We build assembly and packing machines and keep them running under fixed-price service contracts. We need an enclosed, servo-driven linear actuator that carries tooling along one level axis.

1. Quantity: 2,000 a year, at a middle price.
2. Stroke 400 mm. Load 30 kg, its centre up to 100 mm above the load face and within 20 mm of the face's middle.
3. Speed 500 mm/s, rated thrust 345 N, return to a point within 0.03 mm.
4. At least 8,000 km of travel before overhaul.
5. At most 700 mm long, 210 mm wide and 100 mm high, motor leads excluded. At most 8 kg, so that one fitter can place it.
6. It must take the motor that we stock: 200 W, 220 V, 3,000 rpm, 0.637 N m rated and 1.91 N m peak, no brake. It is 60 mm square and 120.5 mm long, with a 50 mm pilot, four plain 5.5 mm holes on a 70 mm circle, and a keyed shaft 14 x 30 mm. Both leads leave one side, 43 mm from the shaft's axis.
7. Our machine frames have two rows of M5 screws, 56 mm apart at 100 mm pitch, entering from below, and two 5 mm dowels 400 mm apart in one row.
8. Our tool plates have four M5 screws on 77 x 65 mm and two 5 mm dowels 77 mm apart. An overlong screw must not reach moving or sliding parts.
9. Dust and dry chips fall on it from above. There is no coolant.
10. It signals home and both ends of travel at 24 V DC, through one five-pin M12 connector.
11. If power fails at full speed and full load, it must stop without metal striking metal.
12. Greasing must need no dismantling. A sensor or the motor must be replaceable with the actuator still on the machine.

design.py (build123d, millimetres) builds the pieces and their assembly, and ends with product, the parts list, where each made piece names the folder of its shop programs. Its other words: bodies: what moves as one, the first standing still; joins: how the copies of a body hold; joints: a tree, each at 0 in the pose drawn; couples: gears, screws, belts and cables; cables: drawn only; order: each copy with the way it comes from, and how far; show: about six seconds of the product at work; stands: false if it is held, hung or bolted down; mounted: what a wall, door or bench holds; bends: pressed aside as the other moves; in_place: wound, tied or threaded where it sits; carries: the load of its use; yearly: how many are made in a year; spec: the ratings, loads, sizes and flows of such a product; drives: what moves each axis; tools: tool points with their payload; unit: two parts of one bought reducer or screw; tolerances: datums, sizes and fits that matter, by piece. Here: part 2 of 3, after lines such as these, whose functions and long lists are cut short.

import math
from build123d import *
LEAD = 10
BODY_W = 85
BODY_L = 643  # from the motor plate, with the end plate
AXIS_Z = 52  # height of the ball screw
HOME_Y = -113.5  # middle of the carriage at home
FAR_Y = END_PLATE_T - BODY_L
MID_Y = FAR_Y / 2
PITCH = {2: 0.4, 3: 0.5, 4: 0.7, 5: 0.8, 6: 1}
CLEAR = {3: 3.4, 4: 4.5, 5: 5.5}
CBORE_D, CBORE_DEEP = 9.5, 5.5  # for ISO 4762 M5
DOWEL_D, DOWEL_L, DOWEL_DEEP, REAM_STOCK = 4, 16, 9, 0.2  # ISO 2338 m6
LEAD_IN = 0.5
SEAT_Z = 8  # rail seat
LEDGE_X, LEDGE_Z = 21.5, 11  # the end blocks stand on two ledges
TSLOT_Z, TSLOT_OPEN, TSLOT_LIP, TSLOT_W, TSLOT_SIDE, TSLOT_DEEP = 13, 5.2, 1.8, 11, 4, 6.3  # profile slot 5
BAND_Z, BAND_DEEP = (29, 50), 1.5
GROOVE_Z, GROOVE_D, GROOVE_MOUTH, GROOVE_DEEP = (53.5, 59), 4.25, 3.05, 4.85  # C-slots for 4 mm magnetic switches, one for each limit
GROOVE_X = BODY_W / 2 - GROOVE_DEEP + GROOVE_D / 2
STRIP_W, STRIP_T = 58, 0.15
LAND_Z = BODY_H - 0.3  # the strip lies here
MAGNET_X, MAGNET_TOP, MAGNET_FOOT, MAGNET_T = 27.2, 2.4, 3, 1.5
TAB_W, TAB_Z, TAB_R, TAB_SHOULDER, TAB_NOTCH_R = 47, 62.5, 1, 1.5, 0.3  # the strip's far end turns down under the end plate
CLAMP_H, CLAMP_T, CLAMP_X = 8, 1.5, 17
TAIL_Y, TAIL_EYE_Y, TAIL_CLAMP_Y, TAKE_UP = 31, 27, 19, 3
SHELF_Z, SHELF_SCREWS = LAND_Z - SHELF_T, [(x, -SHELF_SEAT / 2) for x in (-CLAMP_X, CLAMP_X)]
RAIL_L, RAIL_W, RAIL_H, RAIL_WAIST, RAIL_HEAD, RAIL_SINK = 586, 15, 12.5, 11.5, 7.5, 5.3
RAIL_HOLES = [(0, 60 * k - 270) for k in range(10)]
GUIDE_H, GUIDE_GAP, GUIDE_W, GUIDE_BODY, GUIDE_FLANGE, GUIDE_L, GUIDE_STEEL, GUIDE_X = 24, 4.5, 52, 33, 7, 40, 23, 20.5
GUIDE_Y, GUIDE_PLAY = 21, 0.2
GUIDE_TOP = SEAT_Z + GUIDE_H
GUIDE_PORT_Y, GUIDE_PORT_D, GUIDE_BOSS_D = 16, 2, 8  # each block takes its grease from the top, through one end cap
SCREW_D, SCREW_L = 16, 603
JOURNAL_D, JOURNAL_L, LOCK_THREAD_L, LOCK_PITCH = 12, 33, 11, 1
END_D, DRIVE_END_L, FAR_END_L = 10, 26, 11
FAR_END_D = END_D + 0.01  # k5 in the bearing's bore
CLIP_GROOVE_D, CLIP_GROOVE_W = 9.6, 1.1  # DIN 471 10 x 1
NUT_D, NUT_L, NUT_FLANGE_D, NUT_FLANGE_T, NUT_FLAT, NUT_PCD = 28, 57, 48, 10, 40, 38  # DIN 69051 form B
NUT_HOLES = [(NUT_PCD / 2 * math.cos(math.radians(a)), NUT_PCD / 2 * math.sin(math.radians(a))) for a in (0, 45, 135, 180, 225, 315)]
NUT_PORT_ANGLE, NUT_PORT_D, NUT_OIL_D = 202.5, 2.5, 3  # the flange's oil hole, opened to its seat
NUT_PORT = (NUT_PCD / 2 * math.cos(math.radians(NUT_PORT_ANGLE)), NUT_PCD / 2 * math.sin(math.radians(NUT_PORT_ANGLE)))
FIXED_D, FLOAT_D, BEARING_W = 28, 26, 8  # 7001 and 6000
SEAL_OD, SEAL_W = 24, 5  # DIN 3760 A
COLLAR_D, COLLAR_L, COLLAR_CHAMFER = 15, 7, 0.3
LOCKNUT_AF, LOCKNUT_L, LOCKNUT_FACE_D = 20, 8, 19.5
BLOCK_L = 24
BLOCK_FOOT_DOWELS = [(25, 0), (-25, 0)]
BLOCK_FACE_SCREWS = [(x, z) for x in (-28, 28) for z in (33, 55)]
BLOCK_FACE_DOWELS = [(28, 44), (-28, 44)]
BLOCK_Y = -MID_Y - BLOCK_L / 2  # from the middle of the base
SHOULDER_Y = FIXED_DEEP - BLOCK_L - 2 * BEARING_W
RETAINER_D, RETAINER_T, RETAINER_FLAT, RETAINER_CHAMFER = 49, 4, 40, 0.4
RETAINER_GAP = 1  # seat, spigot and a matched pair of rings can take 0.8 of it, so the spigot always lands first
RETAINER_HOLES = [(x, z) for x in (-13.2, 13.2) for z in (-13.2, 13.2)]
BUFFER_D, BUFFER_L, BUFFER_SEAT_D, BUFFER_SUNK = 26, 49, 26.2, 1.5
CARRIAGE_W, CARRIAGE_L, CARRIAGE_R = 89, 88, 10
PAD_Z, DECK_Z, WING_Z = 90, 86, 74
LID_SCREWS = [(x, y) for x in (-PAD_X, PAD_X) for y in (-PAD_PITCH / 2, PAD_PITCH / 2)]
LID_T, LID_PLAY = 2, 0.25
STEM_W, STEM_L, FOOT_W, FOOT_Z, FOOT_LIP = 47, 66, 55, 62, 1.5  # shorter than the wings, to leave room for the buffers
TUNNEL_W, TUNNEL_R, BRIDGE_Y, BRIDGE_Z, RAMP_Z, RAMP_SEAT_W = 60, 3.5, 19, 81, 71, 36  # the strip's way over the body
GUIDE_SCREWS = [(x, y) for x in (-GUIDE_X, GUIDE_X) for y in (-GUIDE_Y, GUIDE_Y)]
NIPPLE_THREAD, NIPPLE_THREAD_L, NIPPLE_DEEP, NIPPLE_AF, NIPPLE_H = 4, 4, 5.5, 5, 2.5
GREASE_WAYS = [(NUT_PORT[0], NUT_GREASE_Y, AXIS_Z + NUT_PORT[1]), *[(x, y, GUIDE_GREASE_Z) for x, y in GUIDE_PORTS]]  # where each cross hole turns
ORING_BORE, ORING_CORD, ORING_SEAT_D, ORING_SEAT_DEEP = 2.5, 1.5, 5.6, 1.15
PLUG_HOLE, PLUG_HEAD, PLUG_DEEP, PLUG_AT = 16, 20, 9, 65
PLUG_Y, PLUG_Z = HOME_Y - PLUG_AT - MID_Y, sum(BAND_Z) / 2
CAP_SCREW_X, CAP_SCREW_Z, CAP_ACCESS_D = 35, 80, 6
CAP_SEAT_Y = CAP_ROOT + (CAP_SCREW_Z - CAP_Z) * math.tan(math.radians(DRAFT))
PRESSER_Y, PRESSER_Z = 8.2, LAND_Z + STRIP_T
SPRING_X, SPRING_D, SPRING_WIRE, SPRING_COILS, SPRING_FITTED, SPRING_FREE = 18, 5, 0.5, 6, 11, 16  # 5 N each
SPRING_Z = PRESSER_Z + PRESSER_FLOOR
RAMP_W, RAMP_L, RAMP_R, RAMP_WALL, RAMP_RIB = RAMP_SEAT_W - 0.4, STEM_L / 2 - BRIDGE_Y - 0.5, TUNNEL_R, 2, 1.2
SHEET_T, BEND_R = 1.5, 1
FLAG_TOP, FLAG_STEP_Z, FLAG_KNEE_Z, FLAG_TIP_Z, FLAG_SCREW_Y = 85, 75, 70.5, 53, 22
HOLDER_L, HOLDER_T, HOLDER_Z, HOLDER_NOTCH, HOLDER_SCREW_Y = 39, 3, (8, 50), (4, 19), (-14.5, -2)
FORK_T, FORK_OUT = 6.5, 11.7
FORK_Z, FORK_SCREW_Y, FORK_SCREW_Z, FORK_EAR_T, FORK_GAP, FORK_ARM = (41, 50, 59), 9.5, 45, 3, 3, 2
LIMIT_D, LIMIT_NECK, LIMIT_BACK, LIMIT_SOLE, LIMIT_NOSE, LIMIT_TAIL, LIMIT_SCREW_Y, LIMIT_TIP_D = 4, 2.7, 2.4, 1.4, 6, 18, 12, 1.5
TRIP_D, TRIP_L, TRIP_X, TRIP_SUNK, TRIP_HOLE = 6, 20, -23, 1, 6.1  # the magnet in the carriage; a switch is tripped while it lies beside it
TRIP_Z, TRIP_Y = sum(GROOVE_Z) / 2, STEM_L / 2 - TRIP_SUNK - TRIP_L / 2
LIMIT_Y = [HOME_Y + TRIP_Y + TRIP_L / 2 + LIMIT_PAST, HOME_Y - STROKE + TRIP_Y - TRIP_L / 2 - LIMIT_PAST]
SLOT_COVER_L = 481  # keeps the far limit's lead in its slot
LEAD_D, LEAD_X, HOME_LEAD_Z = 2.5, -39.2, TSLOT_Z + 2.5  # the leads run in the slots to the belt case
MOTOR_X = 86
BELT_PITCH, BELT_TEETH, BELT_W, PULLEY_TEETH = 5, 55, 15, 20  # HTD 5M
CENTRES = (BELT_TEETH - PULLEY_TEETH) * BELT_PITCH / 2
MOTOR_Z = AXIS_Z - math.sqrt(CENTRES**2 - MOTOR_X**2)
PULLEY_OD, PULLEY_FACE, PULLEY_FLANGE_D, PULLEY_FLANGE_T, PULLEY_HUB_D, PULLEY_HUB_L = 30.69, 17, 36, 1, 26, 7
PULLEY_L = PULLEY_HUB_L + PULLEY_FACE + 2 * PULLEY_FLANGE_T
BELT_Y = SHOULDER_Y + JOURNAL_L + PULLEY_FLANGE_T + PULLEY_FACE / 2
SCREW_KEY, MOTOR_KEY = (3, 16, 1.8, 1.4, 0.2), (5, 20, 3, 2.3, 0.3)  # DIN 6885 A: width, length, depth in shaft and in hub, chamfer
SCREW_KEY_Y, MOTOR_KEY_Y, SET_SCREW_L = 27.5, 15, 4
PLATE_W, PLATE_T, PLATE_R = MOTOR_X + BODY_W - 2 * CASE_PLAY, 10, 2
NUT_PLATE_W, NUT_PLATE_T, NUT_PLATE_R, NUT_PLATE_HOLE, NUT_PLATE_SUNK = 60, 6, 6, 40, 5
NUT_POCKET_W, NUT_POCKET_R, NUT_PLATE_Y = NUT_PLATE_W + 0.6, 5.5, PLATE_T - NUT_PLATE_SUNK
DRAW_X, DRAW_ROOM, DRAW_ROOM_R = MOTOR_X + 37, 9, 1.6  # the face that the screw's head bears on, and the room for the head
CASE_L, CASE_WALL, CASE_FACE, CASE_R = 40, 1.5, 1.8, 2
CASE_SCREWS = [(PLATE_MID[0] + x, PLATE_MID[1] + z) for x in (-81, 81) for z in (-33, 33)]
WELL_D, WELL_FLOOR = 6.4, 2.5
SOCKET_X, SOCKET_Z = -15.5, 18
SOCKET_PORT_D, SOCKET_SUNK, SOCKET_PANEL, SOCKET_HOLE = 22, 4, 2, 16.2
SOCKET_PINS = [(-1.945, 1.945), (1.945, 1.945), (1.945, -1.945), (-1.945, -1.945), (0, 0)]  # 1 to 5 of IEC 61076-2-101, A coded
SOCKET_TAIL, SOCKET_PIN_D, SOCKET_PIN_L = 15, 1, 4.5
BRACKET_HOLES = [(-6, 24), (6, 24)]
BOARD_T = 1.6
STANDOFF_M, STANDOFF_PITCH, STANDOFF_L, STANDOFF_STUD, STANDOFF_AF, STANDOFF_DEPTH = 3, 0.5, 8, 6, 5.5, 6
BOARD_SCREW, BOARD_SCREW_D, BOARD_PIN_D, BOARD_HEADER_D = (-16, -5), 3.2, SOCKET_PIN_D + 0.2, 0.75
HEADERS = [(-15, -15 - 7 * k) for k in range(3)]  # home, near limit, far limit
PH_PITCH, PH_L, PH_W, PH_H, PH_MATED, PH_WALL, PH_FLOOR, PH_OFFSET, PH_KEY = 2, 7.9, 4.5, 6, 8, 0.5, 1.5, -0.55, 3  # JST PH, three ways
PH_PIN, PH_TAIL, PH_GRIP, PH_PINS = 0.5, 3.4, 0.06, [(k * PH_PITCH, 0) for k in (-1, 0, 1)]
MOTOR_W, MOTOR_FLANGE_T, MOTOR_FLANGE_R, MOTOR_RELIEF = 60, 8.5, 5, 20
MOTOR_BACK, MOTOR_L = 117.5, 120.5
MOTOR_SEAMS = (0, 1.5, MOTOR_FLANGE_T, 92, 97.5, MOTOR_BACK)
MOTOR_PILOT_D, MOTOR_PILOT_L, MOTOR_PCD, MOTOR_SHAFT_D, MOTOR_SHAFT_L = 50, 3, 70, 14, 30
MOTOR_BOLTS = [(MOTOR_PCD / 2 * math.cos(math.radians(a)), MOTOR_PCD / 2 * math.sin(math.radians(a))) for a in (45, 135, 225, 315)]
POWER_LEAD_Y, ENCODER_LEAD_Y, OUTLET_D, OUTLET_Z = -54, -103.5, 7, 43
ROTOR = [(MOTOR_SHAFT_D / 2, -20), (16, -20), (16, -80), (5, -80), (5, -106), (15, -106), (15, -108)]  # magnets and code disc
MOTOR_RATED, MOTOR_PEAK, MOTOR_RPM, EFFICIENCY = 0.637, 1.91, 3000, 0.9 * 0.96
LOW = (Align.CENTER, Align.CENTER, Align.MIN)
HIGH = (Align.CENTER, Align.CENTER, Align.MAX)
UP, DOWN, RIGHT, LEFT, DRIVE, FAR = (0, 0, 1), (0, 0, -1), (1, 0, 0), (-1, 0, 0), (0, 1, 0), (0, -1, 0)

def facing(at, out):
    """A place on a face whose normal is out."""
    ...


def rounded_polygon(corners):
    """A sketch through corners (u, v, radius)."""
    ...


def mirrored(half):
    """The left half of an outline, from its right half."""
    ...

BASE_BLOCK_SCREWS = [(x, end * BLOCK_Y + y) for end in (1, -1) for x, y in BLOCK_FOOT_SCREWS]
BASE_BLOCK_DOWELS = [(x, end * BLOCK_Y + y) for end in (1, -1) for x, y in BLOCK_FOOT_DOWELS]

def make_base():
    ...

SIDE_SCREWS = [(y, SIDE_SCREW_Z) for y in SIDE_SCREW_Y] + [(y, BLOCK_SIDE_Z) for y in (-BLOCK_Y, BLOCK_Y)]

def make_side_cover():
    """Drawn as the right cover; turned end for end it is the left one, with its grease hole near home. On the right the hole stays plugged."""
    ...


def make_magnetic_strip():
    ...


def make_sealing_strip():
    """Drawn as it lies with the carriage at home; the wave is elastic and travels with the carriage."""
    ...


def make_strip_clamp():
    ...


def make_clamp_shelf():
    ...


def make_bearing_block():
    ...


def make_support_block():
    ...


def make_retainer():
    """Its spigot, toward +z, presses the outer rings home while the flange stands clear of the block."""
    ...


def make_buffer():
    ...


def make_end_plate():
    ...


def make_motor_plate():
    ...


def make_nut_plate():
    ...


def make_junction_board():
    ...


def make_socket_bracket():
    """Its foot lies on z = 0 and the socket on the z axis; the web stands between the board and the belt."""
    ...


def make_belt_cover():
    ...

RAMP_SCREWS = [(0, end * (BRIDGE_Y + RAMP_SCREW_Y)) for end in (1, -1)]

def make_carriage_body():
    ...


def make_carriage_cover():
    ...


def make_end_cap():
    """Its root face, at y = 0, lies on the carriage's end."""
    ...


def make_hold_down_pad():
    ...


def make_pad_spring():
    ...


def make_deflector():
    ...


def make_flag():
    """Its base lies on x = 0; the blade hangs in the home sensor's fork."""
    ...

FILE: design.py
def sensor_holder_outline():
    low, high = HOLDER_Z
    with BuildSketch() as outline:
        with Locations((0, (low + high) / 2)):
            RectangleRounded(HOLDER_L, high - low, 2)
        with Locations(HOLDER_NOTCH):  # the lead enters the T-slot at this open corner
            RectangleRounded(HOLDER_L, HOLDER_L, 2, align=(Align.MIN, Align.MAX), mode=Mode.SUBTRACT)
        with Locations(*[(y, TSLOT_Z) for y in HOLDER_SCREW_Y]):
            Circle(CLEAR[3] / 2, mode=Mode.SUBTRACT)
    return outline.sketch


def make_sensor_holder():
    with BuildPart() as holder:
        extrude(sensor_holder_outline(), amount=HOLDER_T)
        with Locations(*[(y, FORK_SCREW_Z) for y in (-FORK_SCREW_Y, FORK_SCREW_Y)]):
            Hole(3 / 2)
    return holder.part


# ================================================================ on the screw
def make_collar():
    with BuildPart() as collar:
        Cylinder(COLLAR_D / 2, COLLAR_L, align=LOW)
        Hole(JOURNAL_D / 2)
        chamfer(collar.edges().filter_by(GeomType.CIRCLE), COLLAR_CHAMFER)
    return collar.part


def make_locknut():
    corner = LOCKNUT_AF / math.sqrt(3)
    with BuildPart() as nut:
        with BuildSketch():
            RegularPolygon(corner, 6)
        extrude(amount=LOCKNUT_L)
        with BuildSketch(Plane.XZ):
            flat = LOCKNUT_FACE_D / 2
            Polygon((0, 0), (flat, 0), (flat + 2, 2), (flat + 2, LOCKNUT_L - 2), (flat, LOCKNUT_L), (0, LOCKNUT_L), align=None)
        revolve(axis=Axis.Z, mode=Mode.INTERSECT)
        Hole(JOURNAL_D / 2)  # M12 x 1
        with Locations(facing((0, -LOCKNUT_AF / 2, LOCKNUT_L / 2), FAR)):
            Hole(3 / 2, LOCKNUT_AF / 2)
    return nut.part


# ================================================================ bought units
def keyway(shaft_d, key, z):
    """A closed keyway on the +x side of a shaft that runs along z."""
    with BuildPart() as way:
        with BuildSketch(Plane.YZ.offset(shaft_d / 2 - key[2])):
            with Locations((0, z)):
                SlotOverall(key[1], key[0], rotation=90)
        extrude(amount=key[0])
    return way.part


def make_ball_screw():
    """The shoulder for the fixed bearings lies on z = 0, the drive end toward +z."""
    with BuildPart() as screw:
        Cylinder(SCREW_D / 2, SCREW_L, align=HIGH)  # the ball thread, at its major diameter
        chamfer(screw.edges().filter_by(GeomType.CIRCLE), LEAD_IN)
        Cylinder(JOURNAL_D / 2, JOURNAL_L, align=LOW)
        with Locations((0, 0, JOURNAL_L)):
            Cylinder(END_D / 2, DRIVE_END_L, align=LOW)
        with Locations((0, 0, -SCREW_L)):
            Cylinder(FAR_END_D / 2, FAR_END_L, align=HIGH)
        ends = screw.edges().filter_by(GeomType.CIRCLE).sort_by(Axis.Z)
        chamfer([ends[0], ends[-1]], LEAD_IN)
        for z, d, wide in ((-SCREW_L - BEARING_W, CLIP_GROOVE_D, CLIP_GROOVE_W), (JOURNAL_L - LOCK_THREAD_L, JOURNAL_D - 1.4, 1.5)):
            with BuildSketch(Plane.XY.offset(z)):  # circlip groove, and run-out of the locknut's thread
                Circle(SCREW_D / 2)
                Circle(d / 2, mode=Mode.SUBTRACT)
            extrude(amount=-wide, mode=Mode.SUBTRACT)
        add(keyway(END_D, SCREW_KEY, SCREW_KEY_Y - SHOULDER_Y), mode=Mode.SUBTRACT)
    return screw.part


def make_ball_nut():
    with BuildPart() as nut:
        with BuildSketch():
            Circle(NUT_FLANGE_D / 2)
            Rectangle(NUT_FLANGE_D + 1, NUT_FLAT, mode=Mode.INTERSECT)
            with Locations(*NUT_HOLES):
                Circle(CLEAR[5] / 2, mode=Mode.SUBTRACT)
        extrude(amount=-NUT_FLANGE_T)
        Cylinder(NUT_D / 2, NUT_L - NUT_FLANGE_T, align=LOW)
        chamfer(nut.faces().sort_by(Axis.Z)[-1].edges(), 0.8)
        Hole(SCREW_D / 2)  # the ball thread
        with Locations((0, 0, -NUT_FLANGE_T), (0, 0, NUT_L - NUT_FLANGE_T)):  # seats of the wipers
            Cylinder(SCREW_D / 2 + 2, 2, mode=Mode.SUBTRACT)
        port = (NUT_PORT[0], -NUT_PORT[1], 0)
        with Locations(port):  # the oil hole, in from the seat and on to the balls
            Hole(NUT_PORT_D / 2, NUT_FLANGE_T / 2)
        with Locations(Plane(origin=(0, 0, -NUT_FLANGE_T / 2), z_dir=port)):
            Cylinder(NUT_OIL_D / 2, NUT_PCD / 2 + NUT_OIL_D, align=LOW, mode=Mode.SUBTRACT)
    return nut.part


def rail_section(play):
    w, n, h = RAIL_W / 2 + play, RAIL_WAIST / 2 + play, RAIL_H
    half = [(w, 0, 0), (w, 0.45 * h, 0), (n, 0.58 * h, 0), (n, 0.68 * h, 0), (w, 0.8 * h, 0), (w, 0.95 * h + play, 0), (w - 0.05 * h, h + play, 0)]
    return rounded_polygon(half + mirrored(half))


def make_rail():
    with BuildPart() as rail:
        with BuildSketch(Plane.XZ):
            add(rail_section(0))
        extrude(amount=RAIL_L / 2, both=True)
        with Locations(*[(x, y, RAIL_H) for x, y in RAIL_HOLES]):
            CounterBoreHole(CLEAR[4] / 2, RAIL_HEAD / 2, RAIL_SINK)
    return rail.part


def make_guide_block():
    with BuildPart() as block:
        with Locations((0, 0, GUIDE_H)):
            Box(GUIDE_W, GUIDE_STEEL, GUIDE_FLANGE, align=HIGH)
            Box(GUIDE_BODY, GUIDE_STEEL, GUIDE_H - GUIDE_GAP, align=HIGH)
        chamfer(block.edges().filter_by(Axis.Y).group_by(Axis.Z)[-1], 0.4)
        with Locations((0, 0, GUIDE_GAP)):  # ball returns and end seals
            Box(GUIDE_BODY - 1, GUIDE_L, GUIDE_H - GUIDE_GAP - 1, align=LOW)
        with Locations((0, GUIDE_PORT_Y, GUIDE_H)):  # the top grease port, with the seat of its O-ring
            Cylinder(GUIDE_BOSS_D / 2, 1, align=HIGH)
            CounterBoreHole(GUIDE_PORT_D / 2, ORING_SEAT_D / 2, ORING_SEAT_DEEP, GUIDE_H - RAIL_H)
        with BuildSketch(Plane.XZ):
            add(rail_section(0.15))
        extrude(amount=GUIDE_L, both=True, mode=Mode.SUBTRACT)
        with GridLocations(2 * GUIDE_X, 0, 2, 1):
            Hole(CLEAR[4] / 2)
    return block.part


def inner_ring(bore):
    with BuildPart() as ring:
        Cylinder(bore / 2 + 2.55, BEARING_W, align=LOW)
        Hole(bore / 2)
        chamfer(ring.edges().filter_by(GeomType.CIRCLE).group_by(SortBy.RADIUS)[0], 0.3)
    return ring.part


def outer_ring(bore, outside):
    """With its balls, cage and shields."""
    with BuildPart() as ring:
        Cylinder(outside / 2, BEARING_W, align=LOW)
        chamfer(ring.edges().filter_by(GeomType.CIRCLE), 0.3)
        with Locations((0, 0, 0), (0, 0, BEARING_W)):
            Cylinder(outside / 2 - 2.3, 0.8, mode=Mode.SUBTRACT)
        Hole(bore / 2 + 2.7)
    return ring.part


def make_shaft_seal():
    """The air side lies on z = 0."""
    r, h, w = COLLAR_D / 2, (SEAL_OD - COLLAR_D) / 2, SEAL_W
    ring = [(0.93, 0), (1, 0.1), (1, 0.9), (0.93, 1), (0.76, 1), (0.72, 0.95), (0.72, 0.28)]
    lip = [(0.3, 0.28), (0.25, 0.42), (0.3, 0.56), (0.3, 0.76), (0.36, 0.8), (0.36, 0.88), (0.3, 0.95), (0.23, 0.95), (0, 0.72), (0.205, 0.28), (0.22, 0)]
    with BuildPart() as seal:
        with BuildSketch(Plane.XZ):
            with BuildLine():
                Polyline(*[(r + a * h, b * w) for a, b in ring], *[(r + a * w, b * w) for a, b in lip], close=True)
            make_face()
            with Locations((r + 0.34 * w, 0.66 * w)):
                Circle(0.07 * w)  # garter spring
        revolve(axis=Axis.Z)
    return seal.part


def make_circlip():
    inner, lug, band, gap = CLIP_GROOVE_D / 2, 3.3, 1.8, 2.4
    with BuildPart() as clip:
        with BuildSketch():
            with Locations((0, 0.2 * band)):
                Circle(inner + 0.8 * band)
            with Locations((0, -0.6 * inner)):
                Rectangle(gap + 6, inner + lug, align=(Align.CENTER, Align.MAX))
            Circle(inner + lug, mode=Mode.INTERSECT)
            Circle(inner, mode=Mode.SUBTRACT)
            Rectangle(gap, inner + 2 * lug, align=(Align.CENTER, Align.MAX), mode=Mode.SUBTRACT)
            with Locations((-2.7, -6), (2.7, -6)):
                Circle(0.75, mode=Mode.SUBTRACT)
        extrude(amount=1)
    return clip.part


def pulley(bore, key, flanged):
    """HTD 5M; the hub's end lies on z = 0, with one set screw over the keyway along x and one along y."""
    with BuildSketch() as groove:
        Polygon((0.3, 1.625), (-2.16, 1.525), (-2.16, -1.525), (0.3, -1.625), align=None)
        fillet(groove.vertices().sort_by(Axis.X)[:2], 1.48)
    with BuildPart() as wheel:
        Cylinder(PULLEY_HUB_D / 2, PULLEY_HUB_L, align=LOW)
        with BuildSketch(Plane.XY.offset(PULLEY_HUB_L)):
            Circle(PULLEY_OD / 2)
            with PolarLocations(PULLEY_OD / 2, PULLEY_TEETH):
                add(groove.sketch, mode=Mode.SUBTRACT)
        extrude(amount=PULLEY_L - PULLEY_HUB_L)
        if flanged:
            with Locations((0, 0, PULLEY_HUB_L), (0, 0, PULLEY_L - PULLEY_FLANGE_T)):
                Cylinder(PULLEY_FLANGE_D / 2, PULLEY_FLANGE_T, align=LOW)
        Hole(bore / 2)
        Box(bore / 2 + key[3], key[0], PULLEY_L, align=(Align.MIN, Align.CENTER, Align.MIN), mode=Mode.SUBTRACT)
        with Locations(facing((PULLEY_HUB_D / 2, 0, PULLEY_HUB_L / 2), RIGHT), facing((0, PULLEY_HUB_D / 2, PULLEY_HUB_L / 2), DRIVE)):
            Hole(4 / 2, PULLEY_HUB_D / 2)
    return wheel.part


def make_belt():
    """Round the screw's pulley at the origin and the motor's at x = CENTRES."""
    r, land, back = PULLEY_TEETH * BELT_PITCH / (2 * math.pi), 0.572, 1.168
    half = [(u, -land - deep) for u, deep in ((0.58, 1.942), (1.069, 1.608), (1.436, 0.969), (1.8, 0))]

    def point(s, h):
        """s along the loop and h outside the pitch line."""
        turn, s = divmod(s, CENTRES + math.pi * r)
        a = max(s - CENTRES, 0) / r
        x, y = min(s, CENTRES) + (r + h) * math.sin(a), (r + h) * math.cos(a)
        return (CENTRES - x, -y) if turn else (x, y)

    inside = [point((k + 0.5) * BELT_PITCH + u, h) for k in range(BELT_TEETH) for u, h in [(-u, h) for u, h in half[::-1]] + half]
    with BuildPart() as belt:
        with BuildSketch():
            with Locations((CENTRES / 2, 0)):
                SlotCenterToCenter(CENTRES, 2 * (r + back))
            Polygon(*inside[::-1], align=None, mode=Mode.SUBTRACT)
        extrude(amount=BELT_W / 2, both=True)
    return belt.part


def parallel_key(key):
    with BuildPart() as bar:
        with BuildSketch():
            SlotOverall(key[1], key[0])
        extrude(amount=key[0])
        chamfer(bar.faces().sort_by(Axis.Z)[0].edges() + bar.faces().sort_by(Axis.Z)[-1].edges(), key[4])
    return bar.part


def motor_housing(front, back):
    """One length of the motor between two seams: the flange is square, the rest has its corners relieved for the screws."""
    side, relief = MOTOR_W / 2, MOTOR_RELIEF
    half = [(relief, -side, 1.7), (relief, -relief, 4.3), (side, -relief, 1.7), (side, relief, 1.7), (relief, relief, 4.3), (relief, side, 1.7)]
    with BuildPart() as housing:
        with BuildSketch(Plane.XZ.offset(front)):
            if front < MOTOR_FLANGE_T:
                RectangleRounded(MOTOR_W, MOTOR_W, MOTOR_FLANGE_R)
            else:
                add(rounded_polygon(half + mirrored(half)))
        extrude(amount=back - front)
        chamfer(housing.faces().filter_by(Plane.XZ).edges(), 0.4)
    return housing.part


def make_motor_case():
    """The flange lies on y = 0 and the shaft points to +y."""
    top = MOTOR_W / 2
    with BuildPart() as case:
        for front, back in zip(MOTOR_SEAMS, MOTOR_SEAMS[1:]):  # face, flange, stator, end bell and encoder cover
            add(motor_housing(front, back))
        with Locations(*[facing((x, 0, z), DRIVE) for x, z in MOTOR_BOLTS]):
            Hole(CLEAR[5] / 2, MOTOR_FLANGE_T)
        with Locations(facing((0, 0, 0), DRIVE)):
            Cylinder(MOTOR_PILOT_D / 2, MOTOR_PILOT_L, align=LOW)
        with Locations(facing((0, -MOTOR_BACK, 0), FAR)):
            Cone(top - 5, top - 11.5, MOTOR_L - MOTOR_BACK, align=LOW)

        # tie bolts, seen in pockets at both ends, and the encoder cover's screws
        for turn in (0, 90, 180, 270):
            with Locations(Rot(0, turn, 0)):
                with Locations(facing((-17, -2, 26.7), FAR)):
                    Box(6.6, 6.7, 3.3, align=LOW, mode=Mode.SUBTRACT)
                    Cylinder(2.75, 3.3, align=LOW)
                with Locations(facing((-17, -98, 26.7), FAR)):
                    Box(6.6, 6.7, 5, align=LOW, mode=Mode.SUBTRACT)
                    Cylinder(2.75, 3.3, align=LOW)
                with Locations(facing((17, -MOTOR_BACK, 26.5), FAR)):
                    Cone(2.75, 2.2, 2.2, align=LOW)

        # power outlet and encoder outlet: half width, front and back at the foot and at the top, height, screws
        for foot, crown, high, (x, y) in (((18, 63.5, 96), (15.3, 63.5, 88), 11, (14.3, 76)), ((11.5, 98.5, 115.5), (10.3, 98.5, 112), 8, (8, 105))):
            for (half, front, back), z in ((foot, top - 0.3), (crown, top + high)):
                with BuildSketch(Plane.XY.offset(z)):
                    with Locations((0, -(front + back) / 2)):
                        Rectangle(2 * half, back - front)
            loft()
            for side in (1, -1):
                with BuildSketch(Plane.XY.offset(top + high - 3)):
                    with Locations((side * (x + 3), -y)):
                        SlotCenterToCenter(6, 5.6)
                extrude(amount=3, mode=Mode.SUBTRACT)
                with Locations((side * x, -y, top + high - 3)):
                    Cone(2.3, 1.8, 1.8, align=LOW)
                with Locations((side * x, -y, top + high - 1.2)):
                    Box(0.6, 2.6, 1.6, mode=Mode.SUBTRACT)
                    Box(2.6, 0.6, 1.6, mode=Mode.SUBTRACT)
        with BuildSketch(Plane.YZ):  # the encoder outlet's plinth runs out over the back
            Polygon((-115.5, top - 12), (-115.5, top + 0.5), (-MOTOR_L, top - 5), (-MOTOR_L, top - 12), align=None)
        extrude(amount=11.5, both=True)
        with BuildLine(Plane.YZ) as elbow:
            FilletPolyline((-64, top + 5.5), (POWER_LEAD_Y, top + 5.5), (POWER_LEAD_Y, OUTLET_Z), radius=OUTLET_D / 2 + 0.3)
        with BuildSketch(Plane(origin=elbow.line @ 0, z_dir=elbow.line % 0)):
            Circle(OUTLET_D / 2)
        sweep(path=elbow.line)
        with Locations((0, ENCODER_LEAD_Y, OUTLET_Z)):
            Cylinder(OUTLET_D / 2, OUTLET_Z - top, align=HIGH)

        with BuildSketch():  # the rotor's room, with a bearing land at each end
            room = [(r + (0.5 if r > MOTOR_SHAFT_D / 2 else 0.03), y + way) for (r, y), way in zip(ROTOR, (0.5, 0.5, -0.5, -0.5, 0.5, 0.5, -0.5))]
            Polygon((0, MOTOR_PILOT_L), (0, room[-1][1]), *room[::-1], (room[0][0], MOTOR_PILOT_L), align=None)
        revolve(axis=Axis.Y, mode=Mode.SUBTRACT)
    return case.part


def make_motor_rotor():
    with BuildPart() as rotor:
        with BuildSketch(Plane.XZ):
            Polygon((0, MOTOR_SHAFT_L), (0, ROTOR[-1][1]), *ROTOR[::-1], (MOTOR_SHAFT_D / 2, MOTOR_SHAFT_L), align=None)
        revolve(axis=Axis.Z)
        chamfer(rotor.faces().sort_by(Axis.Z)[-1].edges(), LEAD_IN)
        add(keyway(MOTOR_SHAFT_D, MOTOR_KEY, MOTOR_KEY_Y), mode=Mode.SUBTRACT)
    return rotor.part


def make_home_sensor():
    """Its back lies on x = 0; the fork opens upward."""
    low, root, tip = FORK_Z
    with BuildPart() as sensor:
        with BuildSketch(Plane.XZ):
            gap = FORK_ARM - FORK_OUT
            Polygon((0, low), (0, root), (gap + 2 * FORK_GAP, root), (gap + 2 * FORK_GAP, tip), (gap + FORK_GAP, tip), (gap + FORK_GAP, root),
                    (gap, root), (gap, tip), (-FORK_OUT, tip), (-FORK_OUT, low), align=None)
        extrude(amount=FORK_T / 2, both=True)
        with BuildSketch(Plane.YZ):
            with Locations((0, FORK_SCREW_Z)):
                SlotCenterToCenter(2 * FORK_SCREW_Y, 2 * (FORK_SCREW_Z - low))
                with GridLocations(2 * FORK_SCREW_Y, 0, 2, 1):
                    Circle(CLEAR[3] / 2, mode=Mode.SUBTRACT)
        extrude(amount=-FORK_EAR_T)
    return sensor.part


def make_limit_sensor():
    """It senses at the origin, and its lead leaves toward +y. A set screw in its back, at -x, jacks it against the slot's lips."""
    with BuildPart() as sensor:
        with BuildSketch(Plane.XZ.offset(LIMIT_NOSE)):
            Circle(LIMIT_D / 2)
            Rectangle(2 * LIMIT_SOLE, LIMIT_D, mode=Mode.INTERSECT)
            Rectangle(LIMIT_BACK, LIMIT_NECK, align=(Align.MAX, Align.CENTER))
        extrude(amount=-LIMIT_NOSE - LIMIT_TAIL)
        with Locations(facing((0, LIMIT_SCREW_Y, 0), LEFT)):
            Hole(2 / 2)
    return sensor.part


def make_slot_cover():
    """About the C-slot's axis, from y = 0 toward the far end; its barbs lie behind the slot's lips."""
    face, neck = GROOVE_X - BODY_W / 2, GROOVE_MOUTH / 2 - 0.03
    with BuildPart() as cover:
        with BuildSketch(Plane.XZ):
            half = [(face, neck), (face + 1.3, neck), (face + 1.75, neck + 0.35), (face + 2, neck - 0.2)]
            Polygon(*half, *[(x, -z) for x, z in half[::-1]], align=None)
        extrude(amount=SLOT_COVER_L)
    return cover.part


def make_header():
    """Its body stands on z = 0, with the middle pin on the origin."""
    with BuildPart() as header:
        with Locations((0, PH_OFFSET)):
            Box(PH_L, PH_W, PH_H, align=LOW)
        with Locations((0, PH_OFFSET, PH_FLOOR)):
            Box(PH_L - 2 * PH_WALL, PH_W - 2 * PH_WALL, PH_H, align=LOW, mode=Mode.SUBTRACT)
            Box(PH_KEY, PH_W, PH_H, align=(Align.CENTER, Align.MIN, Align.MIN), mode=Mode.SUBTRACT)
        with Locations(*[(x, y, -PH_TAIL) for x, y in PH_PINS]):
            Box(PH_PIN, PH_PIN, PH_TAIL + PH_H - 1, align=LOW)
    return header.part


def make_sensor_plug():
    """As it sits in its header."""
    with BuildPart() as plug:
        with Locations((0, PH_OFFSET, PH_FLOOR)):
            Box(PH_L - 2 * PH_WALL + PH_GRIP, PH_W - 2 * PH_WALL, PH_H - PH_FLOOR, align=LOW)
            Box(PH_KEY - 0.2, PH_W / 2, PH_H - PH_FLOOR, align=(Align.CENTER, Align.MIN, Align.MIN))  # key
        with Locations((0, PH_OFFSET, PH_H)):
            Box(PH_L, PH_W, PH_MATED - PH_H, align=LOW)
        with Locations(*PH_PINS):
            Box(PH_PIN, PH_PIN, PH_H, align=LOW, mode=Mode.SUBTRACT)
    return plug.part


def make_slot_nut():
    with BuildPart() as nut:
        with BuildSketch(Plane.YZ.offset(-4)):
            half = [(2.7, -3.7, 0), (4, -2.4, 0), (4, 0, 0), (2.4, 0, 0), (2.4, 0.8, 0)]
            add(rounded_polygon(half + mirrored(half)))
        extrude(amount=11.5)
        with Locations((5.9, 0, -3.5)):
            Sphere(1)  # sprung ball
        Hole(3 / 2)
    return nut.part


def make_grease_nipple():
    """Funnel type, for a pointed nozzle that reaches in through the side cover."""
    with BuildPart() as nipple:
        with BuildSketch():
            RegularPolygon(NIPPLE_AF / 2, 6, major_radius=False, rotation=30)
        extrude(amount=NIPPLE_H)
        Cylinder(NIPPLE_THREAD / 2, NIPPLE_THREAD_L, align=HIGH)
        chamfer(nipple.faces().sort_by(Axis.Z)[0].edges(), 0.4)
        with Locations((0, 0, NIPPLE_H)):
            CounterSinkHole(0.9, 2.1, NIPPLE_H + NIPPLE_THREAD_L, 120)
        with Locations((0, 0, 1)):
            Sphere(0.95)  # the ball that closes it
    return nipple.part


def make_hole_plug():
    shank = PLUG_HOLE / 2 - 0.05
    with BuildPart() as plug:
        with BuildSketch(Plane.XZ):
            Polygon((0, 0), (shank - 1.1, 0), (shank - 1.1, -PLUG_DEEP), (shank - 0.5, -PLUG_DEEP), (shank + 0.4, -3.8), (shank, -1.2), (shank, 0),
                    (PLUG_HEAD / 2, 0), (PLUG_HEAD / 2, 1.2), (PLUG_HEAD / 4, 1.5), (0, 1.5), align=None)
        revolve(axis=Axis.Z)
        with Locations((0, 0, -0.8)):
            with PolarLocations(PLUG_HOLE / 2, 6):
                Box(PLUG_HOLE / 2, 1.8, PLUG_DEEP, align=HIGH, mode=Mode.SUBTRACT)  # slots between the fingers
    return plug.part


def make_socket_shell():
    with BuildPart() as shell:
        Cylinder(16 / 2, SOCKET_TAIL, align=HIGH)
        Cylinder(20 / 2, SOCKET_SUNK, align=LOW)
        chamfer(shell.faces().sort_by(Axis.Z)[-1].edges(), 0.4)
        Hole(12 / 2)
    return shell.part


def make_socket_insert():
    with BuildPart() as insert:
        with Locations((0, 0, -SOCKET_TAIL)):
            Cylinder(12 / 2, SOCKET_TAIL - 5, align=LOW)
            Cylinder(8.4 / 2, SOCKET_TAIL + SOCKET_SUNK - 0.5, align=LOW)
        with Locations((0, 8.4 / 2, SOCKET_SUNK)):
            Box(0.9, 0.7, 18, mode=Mode.SUBTRACT)  # keyway of the coding
        with Locations(*SOCKET_PINS):
            Hole(0.73)
    return insert.part


def make_socket_contacts():
    with BuildPart() as contacts:
        with Locations(*[(x, y, -SOCKET_TAIL) for x, y in SOCKET_PINS]):
            Cylinder(0.7, SOCKET_TAIL + SOCKET_SUNK - 0.8, align=LOW)
            Cylinder(SOCKET_PIN_D / 2, SOCKET_PIN_L, align=HIGH)
        with Locations(*[(x, y, SOCKET_SUNK) for x, y in SOCKET_PINS]):
            Hole(0.52, 9.8)
    return contacts.part


def make_socket_nut():
    with BuildPart() as nut:
        with BuildSketch(Plane.XY.offset(-SOCKET_PANEL)):
            RegularPolygon(19 / 2, 6, major_radius=False)
            Circle(16 / 2 + 0.04, mode=Mode.SUBTRACT)
        extrude(amount=-3)
    return nut.part


# ================================================================ standard parts
def socket_screw(outline, key, deep):
    """A screw from its half outline, with a hexagon socket in its top."""
    top = max(z for _, z in outline)
    with BuildPart() as screw:
        with BuildSketch(Plane.XZ):
            Polygon((0, outline[0][1]), *outline, (0, top), align=None)
        revolve(axis=Axis.Z)
        with BuildSketch(Plane.XY.offset(top)):
            RegularPolygon(key / 2, 6, major_radius=False)
        extrude(amount=-deep, mode=Mode.SUBTRACT)
    return screw.part


def shank(d, length):
    return [(0.38 * d, -length), (d / 2, 0.12 * d - length)]


def cap_screw(d, length):
    head, key = {3: (5.5, 2.5), 4: (7, 3), 5: (8.5, 4)}[d]
    return socket_screw([*shank(d, length), (d / 2, 0), (head / 2, 0), (head / 2, 0.9 * d), (head / 2 - 0.09 * d, d)], key, 0.55 * d)


def button_screw(length):
    return socket_screw([*shank(3, length), (1.5, 0), (2.85, 0), (2.85, 0.25), (2.6, 0.66), (2, 1.25), (1.25, 1.65)], 2, 1.1)


def countersunk_screw(d, length):
    return socket_screw([*shank(d, length), (d / 2, -0.62 * d), (1.12 * d, 0)], {3: 2, 4: 2.5}[d], 0.44 * d)


def set_screw(d, length):
    key, deep = {2: (0.9, 1.56), 4: (2, 1.95)}[d]
    return socket_screw([*shank(d, length), (d / 2, 0)], key, deep)


def make_locking_screw():
    """M3 x 4 with a brass tip; the tip's end lies on z = 0."""
    return socket_screw([(0.75, 0), (0.75, 0.8), (1.2, 0.8), (1.5, 1.1), (1.5, 3.7), (1.2, 4)], 1.5, 1.5)

def make_dowel():
    with BuildPart() as pin:
        Cylinder(DOWEL_D / 2, DOWEL_L, align=LOW)
        chamfer(pin.edges().filter_by(GeomType.CIRCLE), 0.4)
    return pin.part


def make_o_ring():
    with BuildPart() as ring:
        Torus((ORING_BORE + ORING_CORD) / 2, ORING_CORD / 2)
    return ring.part


def make_trip_magnet():
    with BuildPart() as magnet:
        Cylinder(TRIP_D / 2, TRIP_L, align=LOW)
        chamfer(magnet.edges().filter_by(GeomType.CIRCLE), 0.15)
    return magnet.part


def make_standoff():
    with BuildPart() as standoff:
        Cylinder(0.59 * STANDOFF_AF, STANDOFF_L, align=LOW)
        chamfer(standoff.edges().filter_by(GeomType.CIRCLE), 0.08 * STANDOFF_AF)  # turned ends, which cut the hexagon's corners
        with BuildSketch():
            RegularPolygon(STANDOFF_AF / 2, 6, major_radius=False, rotation=30)
        extrude(amount=STANDOFF_L, mode=Mode.INTERSECT)
        with Locations((0, 0, STANDOFF_L)):
            Cylinder(STANDOFF_M / 2, STANDOFF_DEPTH, align=HIGH, mode=Mode.SUBTRACT)
        Cylinder(STANDOFF_M / 2 - 0.65 * STANDOFF_PITCH, 1.5 * STANDOFF_PITCH, align=HIGH)  # undercut
        with Locations((0, 0, -1.5 * STANDOFF_PITCH)):
            Cylinder(STANDOFF_M / 2, STANDOFF_STUD - 1.5 * STANDOFF_PITCH, align=HIGH)
        chamfer(standoff.edges().group_by(Axis.Z)[0], 0.6 * STANDOFF_PITCH)
    return standoff.part


# ================================================================ places
def shaft_place(x, z, turn):
    """z runs along the shaft from the motor plate's inner face, x through the key; turn puts the pulley's grooves on the belt's teeth."""
    return Location(Plane(origin=(x, 0, z), x_dir=(MOTOR_X, 0, MOTOR_Z - AXIS_Z), z_dir=DRIVE)) * Rot(0, 0, turn)


def pulley_screws(bore, key):
    """Places of a pulley's two set screws: one bears on the key, one on the shaft."""
    return [facing((bore / 2 - key[2] + key[0] + SET_SCREW_L, 0, PULLEY_HUB_L / 2), RIGHT), facing((0, bore / 2 + SET_SCREW_L, PULLEY_HUB_L / 2), DRIVE)]


MIDDLE, CARRIAGE, MOTOR = Pos(0, MID_Y, 0), Pos(0, HOME_Y, 0), Pos(MOTOR_X, 0, MOTOR_Z)
BOTH_WAYS = [Rot(0, 0, 0), Rot(0, 0, 180)]
DRIVE_BLOCK, FAR_BLOCK = [MIDDLE * way * Pos(0, BLOCK_Y, 0) for way in BOTH_WAYS]
CAPS = [CARRIAGE * way * Pos(0, CARRIAGE_L / 2, 0) for way in BOTH_WAYS]
SCREW, ROTOR_PLACE = shaft_place(0, AXIS_Z, 81), shaft_place(MOTOR_X, MOTOR_Z, -90)
HUB_END = PULLEY_HUB_L + PULLEY_FLANGE_T + PULLEY_FACE / 2
SCREW_PULLEY, MOTOR_PULLEY = SCREW * Pos(0, 0, BELT_Y + HUB_END) * Rot(180, 0, 0), ROTOR_PLACE * Pos(0, 0, BELT_Y - HUB_END)
LOCKNUT = facing((0, SHOULDER_Y + 2 * BEARING_W + COLLAR_L, AXIS_Z), DRIVE)
RETAINER = facing((0, -BLOCK_L - RETAINER_GAP, AXIS_Z), DRIVE)
NUT = CARRIAGE * facing((0, -STEM_L / 2, AXIS_Z), DRIVE)
GUIDES = [CARRIAGE * way * Pos(0, -GUIDE_Y, SEAT_Z) for way in BOTH_WAYS]
TAIL_CLAMP, TAB_CLAMP = Pos(0, TAIL_CLAMP_Y, LAND_Z + STRIP_T), FAR_BLOCK * facing((0, BLOCK_L / 2 + STRIP_T, TAB_Z + CLAMP_H / 2), DRIVE)
SOCKET = facing((SOCKET_X, CASE_L - SOCKET_SUNK, SOCKET_Z), DRIVE)
BRACKET = Location(Plane(origin=(SOCKET_X, PLATE_T, SOCKET_Z), x_dir=UP, z_dir=DRIVE))
BOARD = facing((SOCKET_X, PLATE_T + STANDOFF_L, SOCKET_Z), DRIVE)
PLUGS = [BOARD * Pos(x, y, BOARD_T) for x, y in HEADERS]
LIMIT_X = GROOVE_X + math.sqrt(GROOVE_D**2 - GROOVE_MOUTH**2) / 2 - math.sqrt(LIMIT_D**2 - GROOVE_MOUTH**2) / 2  # jacked against the slot's lips
LIMIT_FLOOR = LIMIT_X - GROOVE_X + math.sqrt(GROOVE_D**2 - LIMIT_TIP_D**2) / 2  # where the set screw's tip meets the slot's round floor
LIMITS = [Pos(-LIMIT_X, y, z) for y, z in zip(LIMIT_Y, GROOVE_Z)]
HOLDER_X = -BODY_W / 2 - HOLDER_T
FIXED_Y = [SHOULDER_Y, SHOULDER_Y + BEARING_W]
FLOAT_Y = SHOULDER_Y - SCREW_L - BEARING_W

if __name__ == "__main__":
    side_cover, magnet, clamp, buffer, plug = make_side_cover(), make_magnetic_strip(), make_strip_clamp(), make_buffer(), make_hole_plug()
    cap, pad, spring, ramp, guide = make_end_cap(), make_hold_down_pad(), make_pad_spring(), make_deflector(), make_guide_block()
    limit, slot_nut, dowel, nipple, o_ring = make_limit_sensor(), make_slot_nut(), make_dowel(), make_grease_nipple(), make_o_ring()
    header, sensor_plug, small_grub = make_header(), make_sensor_plug(), set_screw(2, SET_SCREW_L)
    fixed_inner, fixed_outer = inner_ring(JOURNAL_D), outer_ring(JOURNAL_D, FIXED_D)
    m3x8, m4x14, m5x16, m5x20 = cap_screw(3, 8), cap_screw(4, 14), cap_screw(5, 16), cap_screw(5, 20)
    button6, button8, sunk3x8, sunk4x12, grub = button_screw(6), button_screw(8), countersunk_screw(3, 8), countersunk_screw(4, 12), set_screw(4, SET_SCREW_L)
    assembly = Compound(children=[
        MIDDLE * make_base(),  # Base-1
        *[MIDDLE * way * side_cover for way in BOTH_WAYS],  # Side cover
        *[MIDDLE * way * Pos(MAGNET_X, 0, LAND_Z) * magnet for way in BOTH_WAYS],  # Magnetic strip
        *[MIDDLE * way * facing((BODY_W / 2, y, z), RIGHT) * sunk3x8 for way in BOTH_WAYS for y, z in SIDE_SCREWS],  # Side cover screw
        *[MIDDLE * way * facing((BODY_W / 2 - BAND_DEEP, -PLUG_Y, PLUG_Z), RIGHT) * plug for way in BOTH_WAYS],  # Hole plug
        Location() * make_sealing_strip(),  # Sealing strip-1
        Pos(0, 0, SHELF_Z) * make_clamp_shelf(),  # Clamp shelf-1
        *[Pos(x, y, LAND_Z) * sunk3x8 for x, y in SHELF_SCREWS],  # Shelf screw, thread lock
        *[place * clamp for place in (TAIL_CLAMP, TAB_CLAMP)],  # Strip clamp
        *[place * Pos(x, 0, CLAMP_T) * button6 for place in (TAIL_CLAMP, TAB_CLAMP) for x in (-CLAMP_X, CLAMP_X)],  # Clamp screw
        MIDDLE * Pos(0, 0, SEAT_Z) * make_rail(),  # Guide rail-1
        *[MIDDLE * Pos(x, y, SEAT_Z + RAIL_H - RAIL_SINK) * m4x14 for x, y in RAIL_HOLES],  # Rail screw
        DRIVE_BLOCK * make_bearing_block(),  # Bearing block-1
        FAR_BLOCK * make_support_block(),  # Support block-1
        *[MIDDLE * facing((x, y, CBORE_DEEP), DOWN) * m5x16 for x, y in BASE_BLOCK_SCREWS],  # Block screw
        *[MIDDLE * Pos(x, y, LEDGE_Z - DOWEL_L / 2) * dowel for x, y in BASE_BLOCK_DOWELS],  # Block dowel
        *[facing((0, y, AXIS_Z), DRIVE) * fixed_outer for y in FIXED_Y],  # Fixed bearing outer ring
        *[facing((0, y, AXIS_Z), DRIVE) * fixed_inner for y in FIXED_Y],  # Fixed bearing inner ring
        facing((0, -LEAD_IN, AXIS_Z), FAR) * make_shaft_seal(),  # Shaft seal-1
        RETAINER * make_retainer(),  # Bearing retainer-1
        *[RETAINER * facing((x, y, -RETAINER_T), DOWN) * sunk4x12 for x, y in RETAINER_HOLES],  # Retainer screw, thread lock
        RETAINER * facing((0, 0, BUFFER_SUNK - RETAINER_T), DOWN) * buffer,  # Buffer-1
        FAR_BLOCK * facing((0, BUFFER_SUNK - BLOCK_L / 2, AXIS_Z), FAR) * buffer,  # Buffer-2
        facing((0, FLOAT_Y, AXIS_Z), DRIVE) * outer_ring(END_D, FLOAT_D),  # Support bearing outer ring-1
        facing((0, FLOAT_Y, AXIS_Z), DRIVE) * inner_ring(END_D),  # Support bearing inner ring-1
        facing((0, FLOAT_Y, AXIS_Z), FAR) * make_circlip(),  # Circlip-1
        Pos(0, FAR_Y, 0) * make_end_plate(),  # End plate-1
        *[facing((x, -BODY_L, z), FAR) * sunk4x12 for x, z in BLOCK_FACE_SCREWS],  # End plate screw
        SCREW * Pos(0, 0, SHOULDER_Y) * make_ball_screw(),  # Ball screw-1
        LOCKNUT * Pos(0, 0, -COLLAR_L) * make_collar(),  # Collar-1
        LOCKNUT * make_locknut(),  # Locknut-1
        LOCKNUT * facing((0, -JOURNAL_D / 2, LOCKNUT_L / 2), FAR) * make_locking_screw(),  # Locknut set screw, thread lock-1
        CARRIAGE * make_carriage_body(),  # Carriage body-1
        *[place * guide for place in GUIDES],  # Guide block
        *[place * Pos(0, GUIDE_PORT_Y, GUIDE_H - ORING_SEAT_DEEP / 2) * o_ring for place in GUIDES],  # Port O-ring
        NUT * Pos(NUT_PORT[0], -NUT_PORT[1], ORING_SEAT_DEEP / 2) * o_ring,  # Port O-ring-3
        *[CARRIAGE * facing((x, y, GUIDE_TOP - GUIDE_FLANGE), DOWN) * m4x14 for x, y in GUIDE_SCREWS],  # Guide block screw, thread lock
        NUT * make_ball_nut(),  # Ball nut-1
        *[NUT * facing((x, y, -NUT_FLANGE_T), DOWN) * m5x20 for x, y in NUT_HOLES],  # Nut flange screw, thread lock
        *[CARRIAGE * facing((-FOOT_W / 2, y, z), LEFT) * nipple for _, y, z in GREASE_WAYS],  # Grease nipple
        CARRIAGE * facing((TRIP_X, TRIP_Y - TRIP_L / 2, TRIP_Z), DRIVE) * make_trip_magnet(),  # Trip magnet-1
        *[CARRIAGE * way * Pos(0, BRIDGE_Y, RAMP_Z) * ramp for way in BOTH_WAYS],  # Strip deflector
        *[CARRIAGE * Pos(x, y, RAMP_Z + RAMP_WALL) * button6 for x, y in RAMP_SCREWS],  # Deflector screw, thread lock
        *[place * cap for place in CAPS],  # End cap
        *[place * facing((x, CAP_SEAT_Y, CAP_SCREW_Z), DRIVE) * m3x8 for place in CAPS for x in (-CAP_SCREW_X, CAP_SCREW_X)],  # End cap screw, thread lock
        *[place * Pos(0, PRESSER_Y, PRESSER_Z) * pad for place in CAPS],  # Hold-down pad
        *[place * Pos(x, PRESSER_Y, SPRING_Z) * spring for place in CAPS for x in (-SPRING_X, SPRING_X)],  # Pad spring
        CARRIAGE * Pos(0, 0, DECK_Z) * make_carriage_cover(),  # Carriage cover-1
        *[CARRIAGE * Pos(x, y, DECK_Z + LID_T) * button8 for x, y in LID_SCREWS],  # Carriage cover screw
        CARRIAGE * Pos(-CARRIAGE_W / 2, 0, 0) * make_flag(),  # Sensor flag-1
        *[CARRIAGE * facing((-CARRIAGE_W / 2 - SHEET_T, y, CAP_SCREW_Z), LEFT) * button6 for y in (-FLAG_SCREW_Y, FLAG_SCREW_Y)],  # Flag screw, thread lock
        *[place * limit for place in LIMITS],  # Limit sensor
        *[place * facing((LIMIT_FLOOR - SET_SCREW_L, LIMIT_SCREW_Y, 0), LEFT) * small_grub for place in LIMITS],  # Limit sensor screw
        Pos(-GROOVE_X, -1, GROOVE_Z[1]) * make_slot_cover(),  # Slot cover-1
        facing((HOLDER_X, HOME_Y, 0), RIGHT) * make_sensor_holder(),  # Sensor holder-1
        *[facing((TSLOT_LIP - BODY_W / 2, HOME_Y + y, TSLOT_Z), LEFT) * Rot(0, 0, 180) * slot_nut for y in HOLDER_SCREW_Y],  # Slot nut
        *[facing((HOLDER_X, HOME_Y + y, TSLOT_Z), LEFT) * button8 for y in HOLDER_SCREW_Y],  # Holder screw
        Pos(HOLDER_X, HOME_Y, 0) * make_home_sensor(),  # Home sensor-1
        *[facing((HOLDER_X - FORK_EAR_T, HOME_Y + y, FORK_SCREW_Z), LEFT) * button6 for y in (-FORK_SCREW_Y, FORK_SCREW_Y)],  # Home sensor screw
        Location() * make_motor_plate(),  # Motor plate-1
        *[facing((x, -DOWEL_L / 2, z), DRIVE) * dowel for x, z in BLOCK_FACE_DOWELS],  # Plate dowel
        *[facing((x, PLATE_T - CBORE_DEEP, z), DRIVE) * m5x16 for x, z in BLOCK_FACE_SCREWS],  # Plate screw
        MOTOR * make_motor_case(),  # Servo motor-1
        ROTOR_PLACE * make_motor_rotor(),  # Servo motor rotor-1
        MOTOR * facing((0, NUT_PLATE_Y, 0), DRIVE) * make_nut_plate(),  # Nut plate-1
        facing((DRAW_X, NUT_PLATE_Y + NUT_PLATE_T / 2, MOTOR_Z), RIGHT) * cap_screw(3, 16),  # Draw screw, thread lock-1
        *[MOTOR * facing((x, -MOTOR_FLANGE_T, z), FAR) * m5x20 for x, z in MOTOR_BOLTS],  # Motor screw
        ROTOR_PLACE * facing((MOTOR_SHAFT_D / 2 - MOTOR_KEY[2], 0, MOTOR_KEY_Y), RIGHT) * Rot(0, 0, 90) * parallel_key(MOTOR_KEY),  # Motor key-1
        MOTOR_PULLEY * pulley(MOTOR_SHAFT_D, MOTOR_KEY, flanged=True),  # Motor pulley-1
        *[MOTOR_PULLEY * place * grub for place in pulley_screws(MOTOR_SHAFT_D, MOTOR_KEY)],  # Pulley set screw, thread lock
        SCREW * facing((END_D / 2 - SCREW_KEY[2], 0, SCREW_KEY_Y), RIGHT) * Rot(0, 0, 90) * parallel_key(SCREW_KEY),  # Spindle key-1
        SCREW_PULLEY * pulley(END_D, SCREW_KEY, flanged=False),  # Spindle pulley-1
        *[SCREW_PULLEY * place * grub for place in pulley_screws(END_D, SCREW_KEY)],  # Pulley set screw, thread lock
        shaft_place(0, AXIS_Z, 0) * Pos(0, 0, BELT_Y) * make_belt(),  # Timing belt-1
        Location() * make_belt_cover(),  # Belt cover-1
        *[facing((x, PLATE_T + WELL_FLOOR, z), DRIVE) * m3x8 for x, z in CASE_SCREWS],  # Belt cover screw
        BRACKET * make_socket_bracket(),  # Socket bracket-1
        *[BRACKET * Pos(x, y, SOCKET_PANEL) * button6 for x, y in BRACKET_HOLES],  # Bracket screw
        SOCKET * make_socket_shell(),  # Sensor socket shell-1
        SOCKET * make_socket_insert(),  # Sensor socket insert-1
        SOCKET * make_socket_contacts(),  # Sensor socket contacts-1
        SOCKET * make_socket_nut(),  # Sensor socket nut-1
        BOARD * make_junction_board(),  # Junction board-1
        BOARD * Pos(*BOARD_SCREW, -STANDOFF_L) * make_standoff(),  # Board standoff-1
        BOARD * Pos(*BOARD_SCREW, BOARD_T) * button6,  # Board screw-1
        *[place * header for place in PLUGS],  # Sensor header
        *[place * sensor_plug for place in PLUGS],  # Sensor plug
    ])


# ================================================================ product
def copies(name, last, first=1):
    return [f"{name}-{k}" for k in range(first, last + 1)]


def put(names, way, travel):
    return {"put": [names] if isinstance(names, str) else names, "from": way, "travel": travel}


def thread(male, d, pitch, start, end):
    return {"male": male, "d": d, "pitch": pitch, "from": start, "to": end}


def made(folder, material, finish, **more):
    return {"folder": folder, "material": material, "finish": finish, **more}


def bought(name, material, finish, grams, **more):
    return {"bought": name, "material": material, "finish": finish, "grams": grams, **more}


def outward(place):
    return tuple(Plane(place).z_dir)


def pulley_threads(bore, key):
    z = PULLEY_HUB_L / 2
    return [thread(False, 4, PITCH[4], (bore / 2 + key[3], 0, z), (PULLEY_HUB_D / 2, 0, z)), thread(False, 4, PITCH[4], (0, bore / 2, z), (0, PULLEY_HUB_D / 2, z))]


def block_tolerances(bore_y):
    """Both bores are sized from the foot and its dowel hole, so that the screw lies parallel to the rail."""
    return {"general": "ISO 2768-mK", "datums": [(0, 0, LEDGE_Z), (0, BLOCK_L / 2, BLOCK_FACE_SCREWS[0][1]), (*BLOCK_FOOT_DOWELS[0], LEDGE_Z + DOWEL_DEEP / 2)],
            "features": [{"at": (0, bore_y, AXIS_Z), "size": "H7", "position": 0.03, "ra": 0.8}]}


def lead(d, *points):
    return {"d": d, "finish": "light grey plastic", "through": [["frame", at, way] for at, way in points]}


def to_plug(z, place):
    """Through a notch of the motor plate at height z, past the board's edge and over into the plug."""
    top = (place * Pos(0, PH_OFFSET, PH_MATED)).position
    rise = Vector(LEAD_X, top.Y, z)
    crown = (rise + top) / 2 + Vector(0, 3.2 * LEAD_D, 0)
    return [((LEAD_X, 0, z), DRIVE), (tuple(rise), DRIVE), (tuple(crown), tuple((top - rise).normalized())), (tuple(top), FAR)]


ANODISED = "clear anodised aluminium"
SERVO = "AC servo motor 200 W, 220 V 1.2 A, 0.637 N m, 3000 rpm, 60 frame, IP65, with 2500-line encoder"
BALL_SCREW = "ball screw and nut 16 x 10, rolled C7, thread 603 long, ends machined, oil hole open to the flange's seat, 10.8 kN"
GUIDE = "profile rail 15, low, 586 long, with two short flanged blocks greased from the top, 5.35 kN each"
ANGULAR = "angular contact ball bearing 7001, 12 x 28 x 8, matched face to face"
CONNECTOR = "circular connector M12 A, 5 pins, panel, front mount, board pins, 60 V, 4 A"
THRUST = 2000 * math.pi * EFFICIENCY / LEAD  # N at the carriage for each N m at the motor
STANDARD = {
    "ISO4762 M3x8": ["End cap screw, thread lock", "Belt cover screw"],
    "ISO4762 M4x14": ["Rail screw", "Guide block screw, thread lock"],
    "ISO4762 M3x16": ["Draw screw, thread lock"],
    "ISO4762 M5x16": ["Block screw", "Plate screw"],
    "ISO4762 M5x20": ["Nut flange screw, thread lock"],
    "ISO4026 M2x4": ["Limit sensor screw"],
    "ISO4026 M4x4": ["Pulley set screw, thread lock"],
    "ISO2338 4x16": ["Block dowel", "Plate dowel"],
    "ORING 2.5x1.5": ["Port O-ring"],
    "MAGNET 6x20": ["Trip magnet"],
    "BEARING 6000": ["Support bearing outer ring", "Support bearing inner ring"],
}
STAINLESS = {
    "ISO4762 M5x20": ["Motor screw"],  # their heads lie in the motor's relieved corners
    "ISO7380 M3x6": ["Clamp screw", "Flag screw, thread lock", "Deflector screw, thread lock", "Home sensor screw", "Bracket screw", "Board screw"],
    "ISO7380 M3x8": ["Carriage cover screw", "Holder screw"],
    "ISO10642 M3x8": ["Side cover screw", "Shelf screw, thread lock"],
    "ISO10642 M4x12": ["Retainer screw, thread lock", "End plate screw"],
}

product = {
    "name": "Enclosed ball screw linear actuator, 85 wide, 400 stroke, 200 W servo motor folded back",
    "yearly": 2000,
    "pieces": {
        "Base": made("base", "aluminium 6063-T6", ANODISED),
        "Side cover": made("side_cover", "aluminium 6063-T6", ANODISED),
        "Sealing strip": made("sealing_strip", "stainless spring steel 301", "stainless steel", flexible=True),
        "Strip clamp": made("strip_clamp", "stainless steel 304", "stainless steel"),
        "Clamp shelf": made("clamp_shelf", "steel DC01", "zinc steel"),
        "Bearing block": made("bearing_block", "aluminium 6061-T6", ANODISED),
        "Support block": made("support_block", "aluminium 6061-T6", ANODISED),
        "Bearing retainer": made("bearing_retainer", "steel C45", "blackened steel"),
        "Buffer": made("buffer", "TPU", "#b5651d plastic"),
        "End plate": made("end_plate", "aluminium 6061-T6", ANODISED),
        "Motor plate": made("motor_plate", "aluminium 6061-T6", ANODISED),
        "Nut plate": made("nut_plate", "mild steel S235", "zinc steel"),
        "Junction board": made("junction_board", "FR4", "green plastic"),
        "Socket bracket": made("socket_bracket", "steel DC01", "zinc steel"),
        "Belt cover": made("belt_cover", "aluminium A380", "#e6e7e8 paint"),
        "Collar": made("collar", "steel C45", "ground steel"),
        "Locknut": made("locknut", "steel C45", "blackened steel"),
        "Carriage body": made("carriage_body", "aluminium 6061-T6", ANODISED),
        "Carriage cover": made("carriage_cover", "aluminium 5052-H32", ANODISED),
        "End cap": made("end_cap", "acetal (POM)", "white plastic"),
        "Strip deflector": made("strip_deflector", "acetal (POM)", "white plastic"),
        "Hold-down pad": made("hold_down_pad", "acetal (POM)", "white plastic"),
        "Pad spring": made("pad_spring", "stainless steel 304", "stainless steel"),
        "Sensor flag": made("sensor_flag", "steel DC01", "zinc steel"),
        "Sensor holder": made("sensor_holder", "steel DC01", "zinc steel"),
        "Servo motor": bought(SERVO, "aluminium", "#e6e7e8 paint", 860),
        "Servo motor rotor": bought(SERVO, "steel", "bright steel", 300),
        "Ball screw": bought(BALL_SCREW, "bearing steel", "bright steel", 935, threads=[
            thread(True, SCREW_D, LEAD, (0, 0, 0), (0, 0, -SCREW_L)), thread(True, JOURNAL_D, LOCK_PITCH, (0, 0, JOURNAL_L), (0, 0, JOURNAL_L - LOCK_THREAD_L))]),
        "Ball nut": bought(BALL_SCREW, "bearing steel", "grey steel", 241, threads=[thread(False, SCREW_D, LEAD, (0, 0, 1 - NUT_FLANGE_T), (0, 0, NUT_L - NUT_FLANGE_T - 1))]),
        "Guide rail": bought(GUIDE, "bearing steel", "ground steel", 721),
        "Guide block": bought(GUIDE, "bearing steel", "ground steel", 120),
        "Fixed bearing outer ring": bought(ANGULAR, "bearing steel", "ground steel", 15),
        "Fixed bearing inner ring": bought(ANGULAR, "bearing steel", "ground steel", 7),
        "Shaft seal": bought("rotary shaft seal 15 x 24 x 5, type A, nbr", "rubber", "black rubber", 3),
        "Circlip": bought("shaft circlip DIN 471 10 x 1, groove 9.6 x 1.1", "spring steel", "blackened spring steel", 0.43),
        "Locknut set screw, thread lock": bought("set screw with brass tip M3 x 4, socket 1.5", "steel, 45H", "black steel", 0.15, threads=[thread(True, 3, PITCH[3], (0, 0, 0.8), (0, 0, 4))]),
        "Motor pulley": bought("timing pulley HTD 5M, 20 teeth, 15 mm belt, bore 14, keyway", "aluminium 6061", "aluminium", 33, threads=pulley_threads(MOTOR_SHAFT_D, MOTOR_KEY)),
        "Spindle pulley": bought("timing pulley HTD 5M, 20 teeth, 15 mm belt, bore 10, keyway, no flanges", "aluminium 6061", "aluminium", 37, threads=pulley_threads(END_D, SCREW_KEY)),
        "Motor key": bought("parallel key DIN6885 A 5 x 5 x 20, steel C45", "steel C45", "bright steel", 3.71),
        "Spindle key": bought("parallel key DIN6885 A 3 x 3 x 16, steel C45", "steel C45", "bright steel", 1.08),
        "Timing belt": bought("timing belt HTD 5M, 15 wide, endless, 275 long, 55 teeth", "rubber", "black rubber", 14, flexible=True),
        "Magnetic strip": bought("magnet strip, rubber-bonded ferrite, 3 x 1.5 dovetail, by the metre", "ferrite magnet", "black rubber", 8.8),
        "Grease nipple": bought("grease nipple M4, funnel type as DIN 3405 A, hexagon 5", "zinc steel", "zinc steel", 0.6,
                                threads=[thread(True, NIPPLE_THREAD, PITCH[NIPPLE_THREAD], (0, 0, -NIPPLE_THREAD_L), (0, 0, 0))]),
        "Hole plug": bought("hole plug 16 mm, flat head 20, panel 0.8 to 3.2", "pa66", "light grey plastic", 0.9),
        "Home sensor": bought("slotted photoelectric sensor 24 V 15 mA, NPN, with lead", "pbt", "light grey plastic", 4),
        "Limit sensor": bought("magnetic proximity sensor for a 4 mm C-slot, 24 V 10 mA, NPN normally closed, 3 mT, with lead", "pa66", "black plastic", 0.5,
                               threads=[thread(False, 2, PITCH[2], (-LIMIT_BACK, LIMIT_SCREW_Y, 0), (LIMIT_SOLE, LIMIT_SCREW_Y, 0))]),
        "Slot cover": bought("cover strip for a 4 mm C-slot, soft, by the metre", "TPE", "light grey plastic", 3.5),
        "Sensor header": bought("board header JST PH B3B-PH-K, 3 pins, keyed, 100 V, 2 A", "pa66", "white plastic", 0.15),
        "Sensor plug": bought("crimp plug JST PH PHR-3 with contacts, keyed, 100 V, 2 A", "pa66", "white plastic", 0.15),
